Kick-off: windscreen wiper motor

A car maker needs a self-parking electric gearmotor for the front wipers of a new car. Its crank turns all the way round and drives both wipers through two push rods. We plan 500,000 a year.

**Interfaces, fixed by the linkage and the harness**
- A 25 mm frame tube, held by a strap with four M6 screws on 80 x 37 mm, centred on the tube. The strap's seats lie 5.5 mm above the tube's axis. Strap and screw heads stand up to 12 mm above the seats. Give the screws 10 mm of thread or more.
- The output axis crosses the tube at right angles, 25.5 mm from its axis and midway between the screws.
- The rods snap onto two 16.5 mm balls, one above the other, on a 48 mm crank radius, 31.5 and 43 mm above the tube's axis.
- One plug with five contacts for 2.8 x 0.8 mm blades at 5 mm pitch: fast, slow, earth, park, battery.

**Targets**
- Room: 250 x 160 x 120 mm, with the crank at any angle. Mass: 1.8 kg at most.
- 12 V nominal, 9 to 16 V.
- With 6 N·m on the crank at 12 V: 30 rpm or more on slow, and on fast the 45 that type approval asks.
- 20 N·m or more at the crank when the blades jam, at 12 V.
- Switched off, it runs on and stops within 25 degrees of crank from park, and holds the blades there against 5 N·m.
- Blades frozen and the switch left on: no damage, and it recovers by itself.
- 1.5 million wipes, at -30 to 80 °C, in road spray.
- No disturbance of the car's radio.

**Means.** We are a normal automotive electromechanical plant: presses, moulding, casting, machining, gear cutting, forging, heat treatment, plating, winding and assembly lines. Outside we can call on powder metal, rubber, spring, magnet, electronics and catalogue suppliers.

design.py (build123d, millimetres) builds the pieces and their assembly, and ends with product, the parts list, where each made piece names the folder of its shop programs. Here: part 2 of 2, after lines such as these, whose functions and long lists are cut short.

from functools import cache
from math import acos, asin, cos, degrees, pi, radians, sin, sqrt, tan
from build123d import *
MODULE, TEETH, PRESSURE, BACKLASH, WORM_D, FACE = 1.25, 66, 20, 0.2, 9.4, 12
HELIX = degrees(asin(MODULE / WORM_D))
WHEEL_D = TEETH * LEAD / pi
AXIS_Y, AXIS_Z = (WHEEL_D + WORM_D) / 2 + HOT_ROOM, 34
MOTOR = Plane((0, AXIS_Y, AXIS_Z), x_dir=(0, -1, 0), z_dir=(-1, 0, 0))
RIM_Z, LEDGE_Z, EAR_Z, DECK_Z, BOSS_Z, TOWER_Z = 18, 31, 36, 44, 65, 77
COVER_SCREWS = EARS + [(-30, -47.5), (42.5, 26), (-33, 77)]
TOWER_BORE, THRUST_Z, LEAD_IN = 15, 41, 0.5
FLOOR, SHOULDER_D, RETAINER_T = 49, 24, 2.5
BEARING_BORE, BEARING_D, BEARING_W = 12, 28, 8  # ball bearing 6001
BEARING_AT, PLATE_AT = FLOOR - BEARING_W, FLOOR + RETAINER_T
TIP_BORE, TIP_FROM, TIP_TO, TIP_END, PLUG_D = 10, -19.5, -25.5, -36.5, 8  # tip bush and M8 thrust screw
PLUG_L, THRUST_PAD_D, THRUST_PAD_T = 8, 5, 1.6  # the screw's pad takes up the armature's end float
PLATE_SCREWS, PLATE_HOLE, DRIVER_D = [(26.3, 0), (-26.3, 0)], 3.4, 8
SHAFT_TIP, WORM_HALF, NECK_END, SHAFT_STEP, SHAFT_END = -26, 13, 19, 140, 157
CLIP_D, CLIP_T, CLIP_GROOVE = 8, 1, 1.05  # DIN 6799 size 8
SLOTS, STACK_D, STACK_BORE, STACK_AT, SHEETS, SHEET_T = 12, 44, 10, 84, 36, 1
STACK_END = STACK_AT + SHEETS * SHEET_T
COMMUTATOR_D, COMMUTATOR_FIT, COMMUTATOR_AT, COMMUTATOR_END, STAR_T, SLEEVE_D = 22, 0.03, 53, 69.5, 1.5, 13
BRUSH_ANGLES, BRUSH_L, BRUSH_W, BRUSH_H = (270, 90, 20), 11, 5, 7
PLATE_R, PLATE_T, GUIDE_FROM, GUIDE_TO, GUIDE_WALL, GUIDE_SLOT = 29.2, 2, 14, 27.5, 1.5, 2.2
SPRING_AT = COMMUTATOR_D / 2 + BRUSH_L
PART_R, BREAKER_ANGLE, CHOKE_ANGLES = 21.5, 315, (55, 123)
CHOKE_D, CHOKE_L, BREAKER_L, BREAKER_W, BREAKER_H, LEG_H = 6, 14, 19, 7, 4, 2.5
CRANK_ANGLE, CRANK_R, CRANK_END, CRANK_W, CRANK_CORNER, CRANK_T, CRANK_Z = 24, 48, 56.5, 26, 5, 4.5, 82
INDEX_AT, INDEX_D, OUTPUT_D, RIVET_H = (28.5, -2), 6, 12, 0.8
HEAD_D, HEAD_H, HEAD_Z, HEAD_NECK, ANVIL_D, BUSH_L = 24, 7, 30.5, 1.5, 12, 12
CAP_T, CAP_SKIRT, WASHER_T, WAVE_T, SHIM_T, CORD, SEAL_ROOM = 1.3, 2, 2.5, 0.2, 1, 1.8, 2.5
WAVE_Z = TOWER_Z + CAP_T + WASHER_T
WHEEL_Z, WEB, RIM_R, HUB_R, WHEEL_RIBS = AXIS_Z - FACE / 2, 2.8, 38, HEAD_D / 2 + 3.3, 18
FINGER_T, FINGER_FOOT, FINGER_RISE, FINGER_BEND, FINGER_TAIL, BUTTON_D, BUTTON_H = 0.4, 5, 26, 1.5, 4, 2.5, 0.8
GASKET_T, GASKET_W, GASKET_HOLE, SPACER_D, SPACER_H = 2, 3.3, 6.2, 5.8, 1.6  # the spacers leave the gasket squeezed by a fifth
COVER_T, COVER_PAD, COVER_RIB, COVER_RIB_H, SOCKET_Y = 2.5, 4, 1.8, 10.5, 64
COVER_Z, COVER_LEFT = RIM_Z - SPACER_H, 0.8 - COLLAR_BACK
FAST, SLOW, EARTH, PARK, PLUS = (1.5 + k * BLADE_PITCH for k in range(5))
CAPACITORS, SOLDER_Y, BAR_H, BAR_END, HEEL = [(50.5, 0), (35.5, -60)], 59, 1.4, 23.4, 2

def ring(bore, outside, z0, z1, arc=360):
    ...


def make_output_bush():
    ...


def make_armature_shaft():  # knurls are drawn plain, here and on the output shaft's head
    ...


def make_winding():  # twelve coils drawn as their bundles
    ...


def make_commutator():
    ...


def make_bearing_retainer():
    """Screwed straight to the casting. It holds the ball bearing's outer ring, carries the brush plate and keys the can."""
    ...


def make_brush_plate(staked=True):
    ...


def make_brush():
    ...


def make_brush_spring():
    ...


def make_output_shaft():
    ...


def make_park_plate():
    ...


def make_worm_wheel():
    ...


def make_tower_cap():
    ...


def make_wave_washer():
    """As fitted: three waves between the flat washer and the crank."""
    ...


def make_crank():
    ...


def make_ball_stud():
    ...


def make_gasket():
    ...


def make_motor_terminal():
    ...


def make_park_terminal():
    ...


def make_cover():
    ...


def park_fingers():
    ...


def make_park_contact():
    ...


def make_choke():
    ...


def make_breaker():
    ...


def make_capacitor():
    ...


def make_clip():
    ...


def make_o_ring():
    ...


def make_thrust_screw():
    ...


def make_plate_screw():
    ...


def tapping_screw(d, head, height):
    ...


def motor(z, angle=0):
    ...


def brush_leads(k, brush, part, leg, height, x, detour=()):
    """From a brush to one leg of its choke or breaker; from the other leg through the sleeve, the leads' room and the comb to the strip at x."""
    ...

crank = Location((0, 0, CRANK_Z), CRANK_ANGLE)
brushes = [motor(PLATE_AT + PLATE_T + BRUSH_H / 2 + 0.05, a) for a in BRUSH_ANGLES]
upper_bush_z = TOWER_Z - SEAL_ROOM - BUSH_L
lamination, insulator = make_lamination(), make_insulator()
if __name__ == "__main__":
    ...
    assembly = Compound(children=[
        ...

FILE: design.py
        motor(SHAFT_TIP - THRUST_PAD_T - PLUG_L) * Rot(180, 0, 0) * make_thrust_screw(),  # Thrust screw-1
        motor(SHAFT_TIP) * ring(0, THRUST_PAD_D, -THRUST_PAD_T, 0),  # Thrust pad-1
        motor(0, -90) * make_armature_shaft(),  # Armature shaft-1
        *[motor(STACK_AT + k * SHEET_T) * lamination for k in range(SHEETS)],  # Lamination
        *[place * insulator for place in (motor(STACK_AT) * Rot(180, 0, 0), motor(STACK_END))],  # Insulator
        motor(STACK_AT - STAR_T) * make_winding(),  # Winding-1
        motor(COMMUTATOR_AT) * make_commutator(),  # Commutator-1
        motor(BEARING_AT) * ring(BEARING_BORE, 17.1, 0, BEARING_W),  # Bearing inner ring-1
        motor(BEARING_AT) * ring(17.7, BEARING_D, 0, BEARING_W),  # Bearing outer ring-1
        *[motor(z) * make_clip() for z in (BEARING_AT + BEARING_W, BEARING_AT - CLIP_T)],  # Clip
        motor(FLOOR) * make_bearing_retainer(),  # Bearing retainer-1
        motor(PLATE_AT) * make_brush_plate(),  # Brush plate-1
        *[place * make_brush() for place in brushes],  # Brush
        *[place * Location((SPRING_AT, 0, 0), (0, 90, 0)) * make_brush_spring() for place in brushes],  # Brush spring
        *[motor(PLATE_AT + PLATE_T, a) * Pos(PART_R, 0) * make_choke() for a in CHOKE_ANGLES],  # Choke
        motor(PLATE_AT + PLATE_T, BREAKER_ANGLE) * Pos(PART_R, 0) * make_breaker(),  # Breaker-1
        *[motor(PLATE_AT) * Pos(at) * make_plate_screw() for at in PLATE_SCREWS],  # Plate screw
        *[Pos(0, 0, z) * make_output_bush() for z in (THRUST_Z + 0.5, upper_bush_z)],  # Output bush
        Location((0, 0, HEAD_Z), CRANK_ANGLE) * make_output_shaft(),  # Output shaft-1
        Pos(0, 0, WHEEL_Z) * make_worm_wheel(),  # Worm wheel-1
        Pos(0, 0, WHEEL_Z) * make_park_plate(),  # Park plate-1
        Pos(0, 0, THRUST_Z - SHIM_T) * ring(OUTPUT_D, 18, 0, SHIM_T),  # Shim-1
        Pos(0, 0, TOWER_Z - SEAL_ROOM + CORD / 2) * make_o_ring(),  # O-ring-1
        Pos(0, 0, TOWER_Z) * make_tower_cap(),  # Tower cap-1
        Pos(0, 0, TOWER_Z + CAP_T) * ring(13, 24, 0, WASHER_T),  # Washer-1
        Pos(0, 0, WAVE_Z) * make_wave_washer(),  # Wave washer-1
        crank * make_crank(),  # Crank-1
        crank * Pos(CRANK_R, 0, CRANK_T) * make_ball_stud(),  # Ball stud-1
        Pos(0, 0, RIM_Z - GASKET_T) * make_gasket(),  # Gasket-1
        Pos(0, 0, COVER_Z) * make_cover(),  # Cover-1
        *[Pos(x, SOCKET_Y, COVER_Z) * make_motor_terminal() for x in (FAST, SLOW)],  # Motor terminal
        *[Pos(x, SOCKET_Y, COVER_Z) * make_park_terminal() for x in (EARTH, PARK, PLUS)],  # Park terminal
        *[Pos(0, 0, COVER_Z) * finger for finger in park_fingers()],  # Park finger
        *[Pos(x, 0, WHEEL_Z - BUTTON_H) * make_park_contact() for x in (EARTH, PARK, PLUS)],  # Park contact
        *[Location((EARTH, y, COVER_Z), a) * make_capacitor() for y, a in CAPACITORS],  # Capacitor
        *[Location((x, y, COVER_Z - COVER_PAD), (180, 0, 0)) * tapping_screw(3.5, 6.6, 2.9) for x, y in COVER_SCREWS],  # Cover screw
    ])

    def made(name, material, finish, **more):
        return {name: {"folder": name.lower().replace(" ", "_"), "material": material, "finish": finish, **more}}

    def bought(name, what, finish, material, **more):
        return {name: {"bought": what, "finish": finish, "material": material, **more}}

    def copies(name, count):
        return [f"{name}-{k + 1}" for k in range(count)]

    def put(name, way, travel, **more):
        return {"put": name if isinstance(name, list) else [name], "from": list(way), "travel": travel, **more}

    UP, DOWN, TO_CAN, TO_WORM = (0, 0, 1), (0, 0, -1), (-1, 0, 0), (1, 0, 0)
    laminations, fingers, contacts = copies("Lamination", SHEETS), copies("Park finger", 3), copies("Park contact", 3)
    strips = copies("Motor terminal", 2) + copies("Park terminal", 3)
    padded_screw = "set screw M8 x 8 with acetal pad"
    inward = [[list(-14 * Plane(place).x_dir), [-30, 0, 0]] for place in brushes]

    product = {
        "name": "Windscreen wiper motor", "yearly": 500000, "part_of": "wiper linkage", "stands": False, "mounted": ["Gear housing-1"],
        "pieces": {
            **made("Gear housing", "aluminium A380", "#94917f aluminium", set=True),
            **made("Can", "steel DC01", "black paint"),
            **made("Flux ring", "steel DC01", "steel"),
            **made("Rear bush", "sintered bronze", "bronze"),
            **made("Tip bush", "sintered bronze", "bronze"),
            **made("Output bush", "sintered bronze", "bronze"),
            **made("Armature shaft", "alloy steel 42CrMo4", "steel"),  # bar as sold, quenched and tempered to 30 HRC
            **made("Lamination", "steel DC01", "steel"),
            **made("Insulator", "PA6-GF30", "#e8e2cc plastic"),
            **made("Bearing retainer", "structural steel S355", "zinc steel"),
            **made("Brush plate", "PA6-GF30", "#6b4a2b plastic", set=True),
            **made("Brush spring", "spring steel", "steel"),
            **made("Output shaft", "bolt steel 23MnB4", "zinc steel", set=True),
            **made("Worm wheel", "acetal (POM)", "white plastic", set=True),  # homopolymer
            **made("Park plate", "brass C260", "brass"),
            **made("Tower cap", "acetal (POM)", "#5c5a50 plastic"),
            **made("Crank", "structural steel S355", "#a59650 zinc"),
            **made("Ball stud", "cold-heading steel C10C", "nickel", set=True),
            **made("Gasket", "rubber NBR", "black rubber"),  # 50 Shore A
            **made("Cover", "PBT-GF30", "black plastic", set=True),
            **made("Motor terminal", "brass C260", "tin"),
            **made("Park terminal", "brass C260", "tin"),
            **made("Park finger", "phosphor bronze", "bronze", flexible=True),
            **bought("Sealant", "silicone sealant, 3 mm bead", "black rubber", "silicone"),
            **bought("Grease", "synthetic gear grease for acetal and contacts, NLGI 2, 10 g", "#d8b860 plastic", "grease", grams=10),
            **bought("Label", "self-adhesive label 24.5 x 50", "white plastic", "PET"),
            **bought("Magnet", "ferrite arc magnet 56.3 x 45 x 46, 130 degrees, HcJ 280 kA/m or more", "#3a3a3c plastic", "ferrite", grams=73),  # bare ferrite
            **bought("Winding", "enamelled copper wire 0.64, 12 coils of 14 turns in paper slot liners, 12 V", "copper", "copper", grams=80),  # only wire and paper are bought; the maker winds and varnishes
            **bought("Commutator", "hook commutator, 12 bars, 22 x 12 x 16.5", "copper", "copper", grams=20),
            **bought("Brush", "copper-graphite brush 5 x 7 x 11 with lead", "#4a3f3a copper", "copper-graphite", grams=1.5),
            **bought("Choke", "rod-core choke 3.3 uH 12 A", "copper", "ferrite", grams=2.5),
            **bought("Capacitor", "film capacitor 1 uF 63 V, 10 mm pitch", "#d9b22b plastic", "PBT", grams=0.6),
            **bought("Breaker", "self-resetting thermal breaker 12 V, holds 12 A at 23 C, opens at 150 C", "steel", "steel", grams=2),
            **bought("Park contact", "weld-on contact button AgNi10, 2.5 x 0.8", "silver", "silver"),
            **bought("Thrust screw", padded_screw, "zinc steel", "steel", threads=[{"male": True, "d": PLUG_D, "pitch": 1.25, "from": [0, 0, 0], "to": [0, 0, -PLUG_L]}]),
            **bought("Thrust pad", padded_screw, "white plastic", "acetal (POM)"),
            **bought("Shim", "shim ring DIN 988 12x18x1", "steel", "steel"),
            **bought("Wave washer", "wave spring 13 x 24 x 0.2, three waves, 2.0 high when free, 70 N at 1.2", "blackened steel", "spring steel", flexible=True),
            **bought("Bush lock", "push-in spring ring for a 16 spherical bush in a 22 bore, 0.3 thick", "blackened steel", "spring steel", flexible=True),
            "Bearing inner ring": {"bought": "BEARING 6001"}, "Bearing outer ring": {"bought": "BEARING 6001"},  # shielded and greased

            "Clip": {"bought": "DIN6799 8"},
            "O-ring": {"bought": "ORING 12x1.8", "material": "rubber NBR"},
            "Washer": {"bought": "ISO7089 M12"}, "Plate screw": {"bought": "ISO4762 M3x8"}, "Cover screw": {"bought": "TAPPING 3.5x13"},
        },
        "bodies": {
            "frame": ["Gear housing-1"],
            "armature": ["Armature shaft-1", *laminations, "Insulator-1", "Insulator-2", "Winding-1", "Commutator-1", "Bearing inner ring-1", "Clip-1", "Clip-2"],
            "output": ["Output shaft-1", "Worm wheel-1", "Park plate-1", "Crank-1", "Ball stud-1"],
        },
        "joins": [
            *[[c, "Gear housing-1", "press"] for c in ("Output bush-1", "Output bush-2", "Tip bush-1")],
            ["Gear housing-1", "Can-1", "stake"], ["Bush lock-1", "Can-1", "press"], ["Bush lock-1", "Rear bush-1", "clamp"],
            *[[c, "Can-1", "glue"] for c in ("Flux ring-1", "Label-1", "Sealant-1")], ["Sealant-1", "Gear housing-1", "glue"],
            *[[c, "Flux ring-1", "glue"] for c in ("Magnet-1", "Magnet-2")],  # ring and magnets: heat-cured epoxy, in one cure
            *[[c, "Armature shaft-1", "press"] for c in (*laminations, "Insulator-1", "Insulator-2", "Commutator-1", "Bearing inner ring-1")],  # stack and insulators on a knurl
            *[[sheet, following, "press"] for sheet, following in zip(laminations, laminations[1:])],  # the dimples interlock
            ["Winding-1", "Insulator-1", "tie"], ["Winding-1", "Commutator-1", "weld"],  # fused under the hooks
            ["Worm wheel-1", "Output shaft-1", "overmould"], ["Worm wheel-1", "Park plate-1", "stake"],
            ["Output shaft-1", "Crank-1", "press"], ["Output shaft-1", "Crank-1", "stake"], ["Ball stud-1", "Crank-1", "stake"],
            *[["Cover-1", c, "overmould"] for c in strips],
            *[join for finger, strip, contact in zip(fingers, strips[2:], contacts)
              for join in ([finger, strip, "solder"], ["Cover-1", finger, "stake"], [contact, finger, "weld"])],
            *[[f"Capacitor-{k}", strip, "solder"] for k in (1, 2) for strip in (f"Motor terminal-{k}", "Park terminal-1")],
            ["Brush plate-1", "Bearing retainer-1", "stake"], *[[c, "Brush plate-1", "glue"] for c in ("Choke-1", "Choke-2", "Breaker-1")],  # heat-cured epoxy, good for 180 C
            ["Thrust screw-1", "Gear housing-1", "glue"],  # a compound locks and seals the thread
        ],

        "joints": [
            {"name": "motor", "type": "hinge", "on": "frame", "moves": "armature", "at": list(MOTOR.origin), "axis": [1, 0, 0]},
            {"name": "crank", "type": "hinge", "on": "frame", "moves": "output", "at": [0, 0, DECK_Z], "axis": [0, 0, 1]},
        ],
        "couples": [{"follows": "crank", "drive": "motor", "ratio": 1 / TEETH, "between": ["Worm wheel-1", "Armature shaft-1"]}],
        # The leads are pressed into the brushes, and soldered to the legs and strips.
        "cables": [*brush_leads(0, BRUSH_ANGLES[2], CHOKE_ANGLES[0], 1 - CHOKE_D / 2, CHOKE_L + LEG_H, FAST, [(26, 80, 13), (27, 105, 12), (27, 123, 12), (25, 143, 10), (17, 180, 9)]),
                   *brush_leads(1, BRUSH_ANGLES[1], CHOKE_ANGLES[1], 1 - CHOKE_D / 2, CHOKE_L + LEG_H, SLOW, [(PART_R, 145, CHOKE_L + LEG_H), (20, 180, 13)]),
                   *brush_leads(2, BRUSH_ANGLES[0], BREAKER_ANGLE, 1 - BREAKER_L / 2, BREAKER_H + LEG_H, EARTH, [(25, 315, 11), (26, 285, 12), (26, 255, 12), (24, 225, 11)])],
        "order": [
            {"group": "brush gear", "steps": [
                {"put": ["Brush plate-1"]}, put("Bearing retainer-1", TO_WORM, 15), put(["Choke-1", "Choke-2", "Breaker-1"], TO_CAN, 15),
                *[{"put": [f"{part}-{k + 1}"], "path": path} for k, path in enumerate(inward) for part in ("Brush spring", "Brush")]]},
            {"group": "stack", "steps": [{"put": laminations[:1]}, *[put(c, TO_CAN, 3) for c in laminations[1:]]]},  # stacked in the stamping die
            {"group": "armature", "steps": [
                {"put": ["Armature shaft-1"]}, *[put(c, TO_CAN, 110) for c in ("Commutator-1", "Insulator-1", "@stack", "Insulator-2")],
                {"put": ["Winding-1"], "in_place": "wound"}, put("Clip-1", (0, 1, 0), 20), put("@brush gear", TO_WORM, 105),
                put(["Bearing inner ring-1", "Bearing outer ring-1"], TO_WORM, 80), put("Clip-2", (0, 1, 0), 20)]},
            {"group": "stator", "steps": [{"put": ["Can-1"]}, put("Rear bush-1", TO_WORM, 115), put("Bush lock-1", TO_WORM, 110),
                                          put("Flux ring-1", TO_WORM, 95), put(["Magnet-1", "Magnet-2"], TO_WORM, 85)]},
            {"group": "wheel", "steps": [
                {"put": ["Output shaft-1"]}, put("Worm wheel-1", UP, 70),  # the wheel is moulded in place
                put("Park plate-1", DOWN, 10), put("Shim-1", UP, 55)]},
            {"group": "crank", "steps": [{"put": ["Crank-1"]}, put("Ball stud-1", UP, 15)]},
            *[{"group": f"finger {k}", "steps": [{"put": [finger]}, put(contact, UP, 5)]} for k, (finger, contact) in enumerate(zip(fingers, contacts), 1)],
            {"group": "cover", "steps": [
                {"put": strips}, put("Cover-1", DOWN, 20),  # the cover is moulded in place
                *[put(c, UP, 15) for c in ("@finger 1", "@finger 2", "@finger 3", copies("Capacitor", 2), "Gasket-1")]]},
            {"put": ["Gear housing-1"]}, put("Output bush-1", DOWN, 40), put("Output bush-2", UP, 20), put("Tip bush-1", TO_CAN, 90),
            put("Grease-1", DOWN, 35),  # dosed from a nozzle, before the worm and the wheel go in
            put("@armature", TO_CAN, 90), put(copies("Plate screw", 2), TO_CAN, 120), put("@stator", TO_CAN, 120),
            {"put": ["Sealant-1"], "in_place": "poured"},  # laid from a nozzle
            put(["Thrust screw-1", "Thrust pad-1"], TO_WORM, 15),
            put("@wheel", DOWN, 75, lead=pi * WHEEL_D / tan(radians(HELIX)), at=[0, 0, AXIS_Z]),
            *[put(c, UP, 20) for c in ("O-ring-1", "Tower cap-1", "Washer-1", "Wave washer-1", "@crank")],
            put("@cover", DOWN, 30), put(copies("Cover screw", len(COVER_SCREWS)), DOWN, 30), put("Label-1", UP, 20),
        ],
        "show": [{"move": {"motor": -2 * 360 * TEETH}, "seconds": 3.2, "steady": True}, {"move": {"motor": -5 * 360 * TEETH}, "seconds": 3.2, "steady": True}],
        "spec": {"volts": 12, "watts": 55, "mates": [["Gear housing-1", "M6"]], "loads": [{"joint": "crank", "newton_metres": 25}],
                 "work": [{"drive": "motor", "by": "motor", "out": "crank", "newtons": 20000, "rated": 750}]},
    }
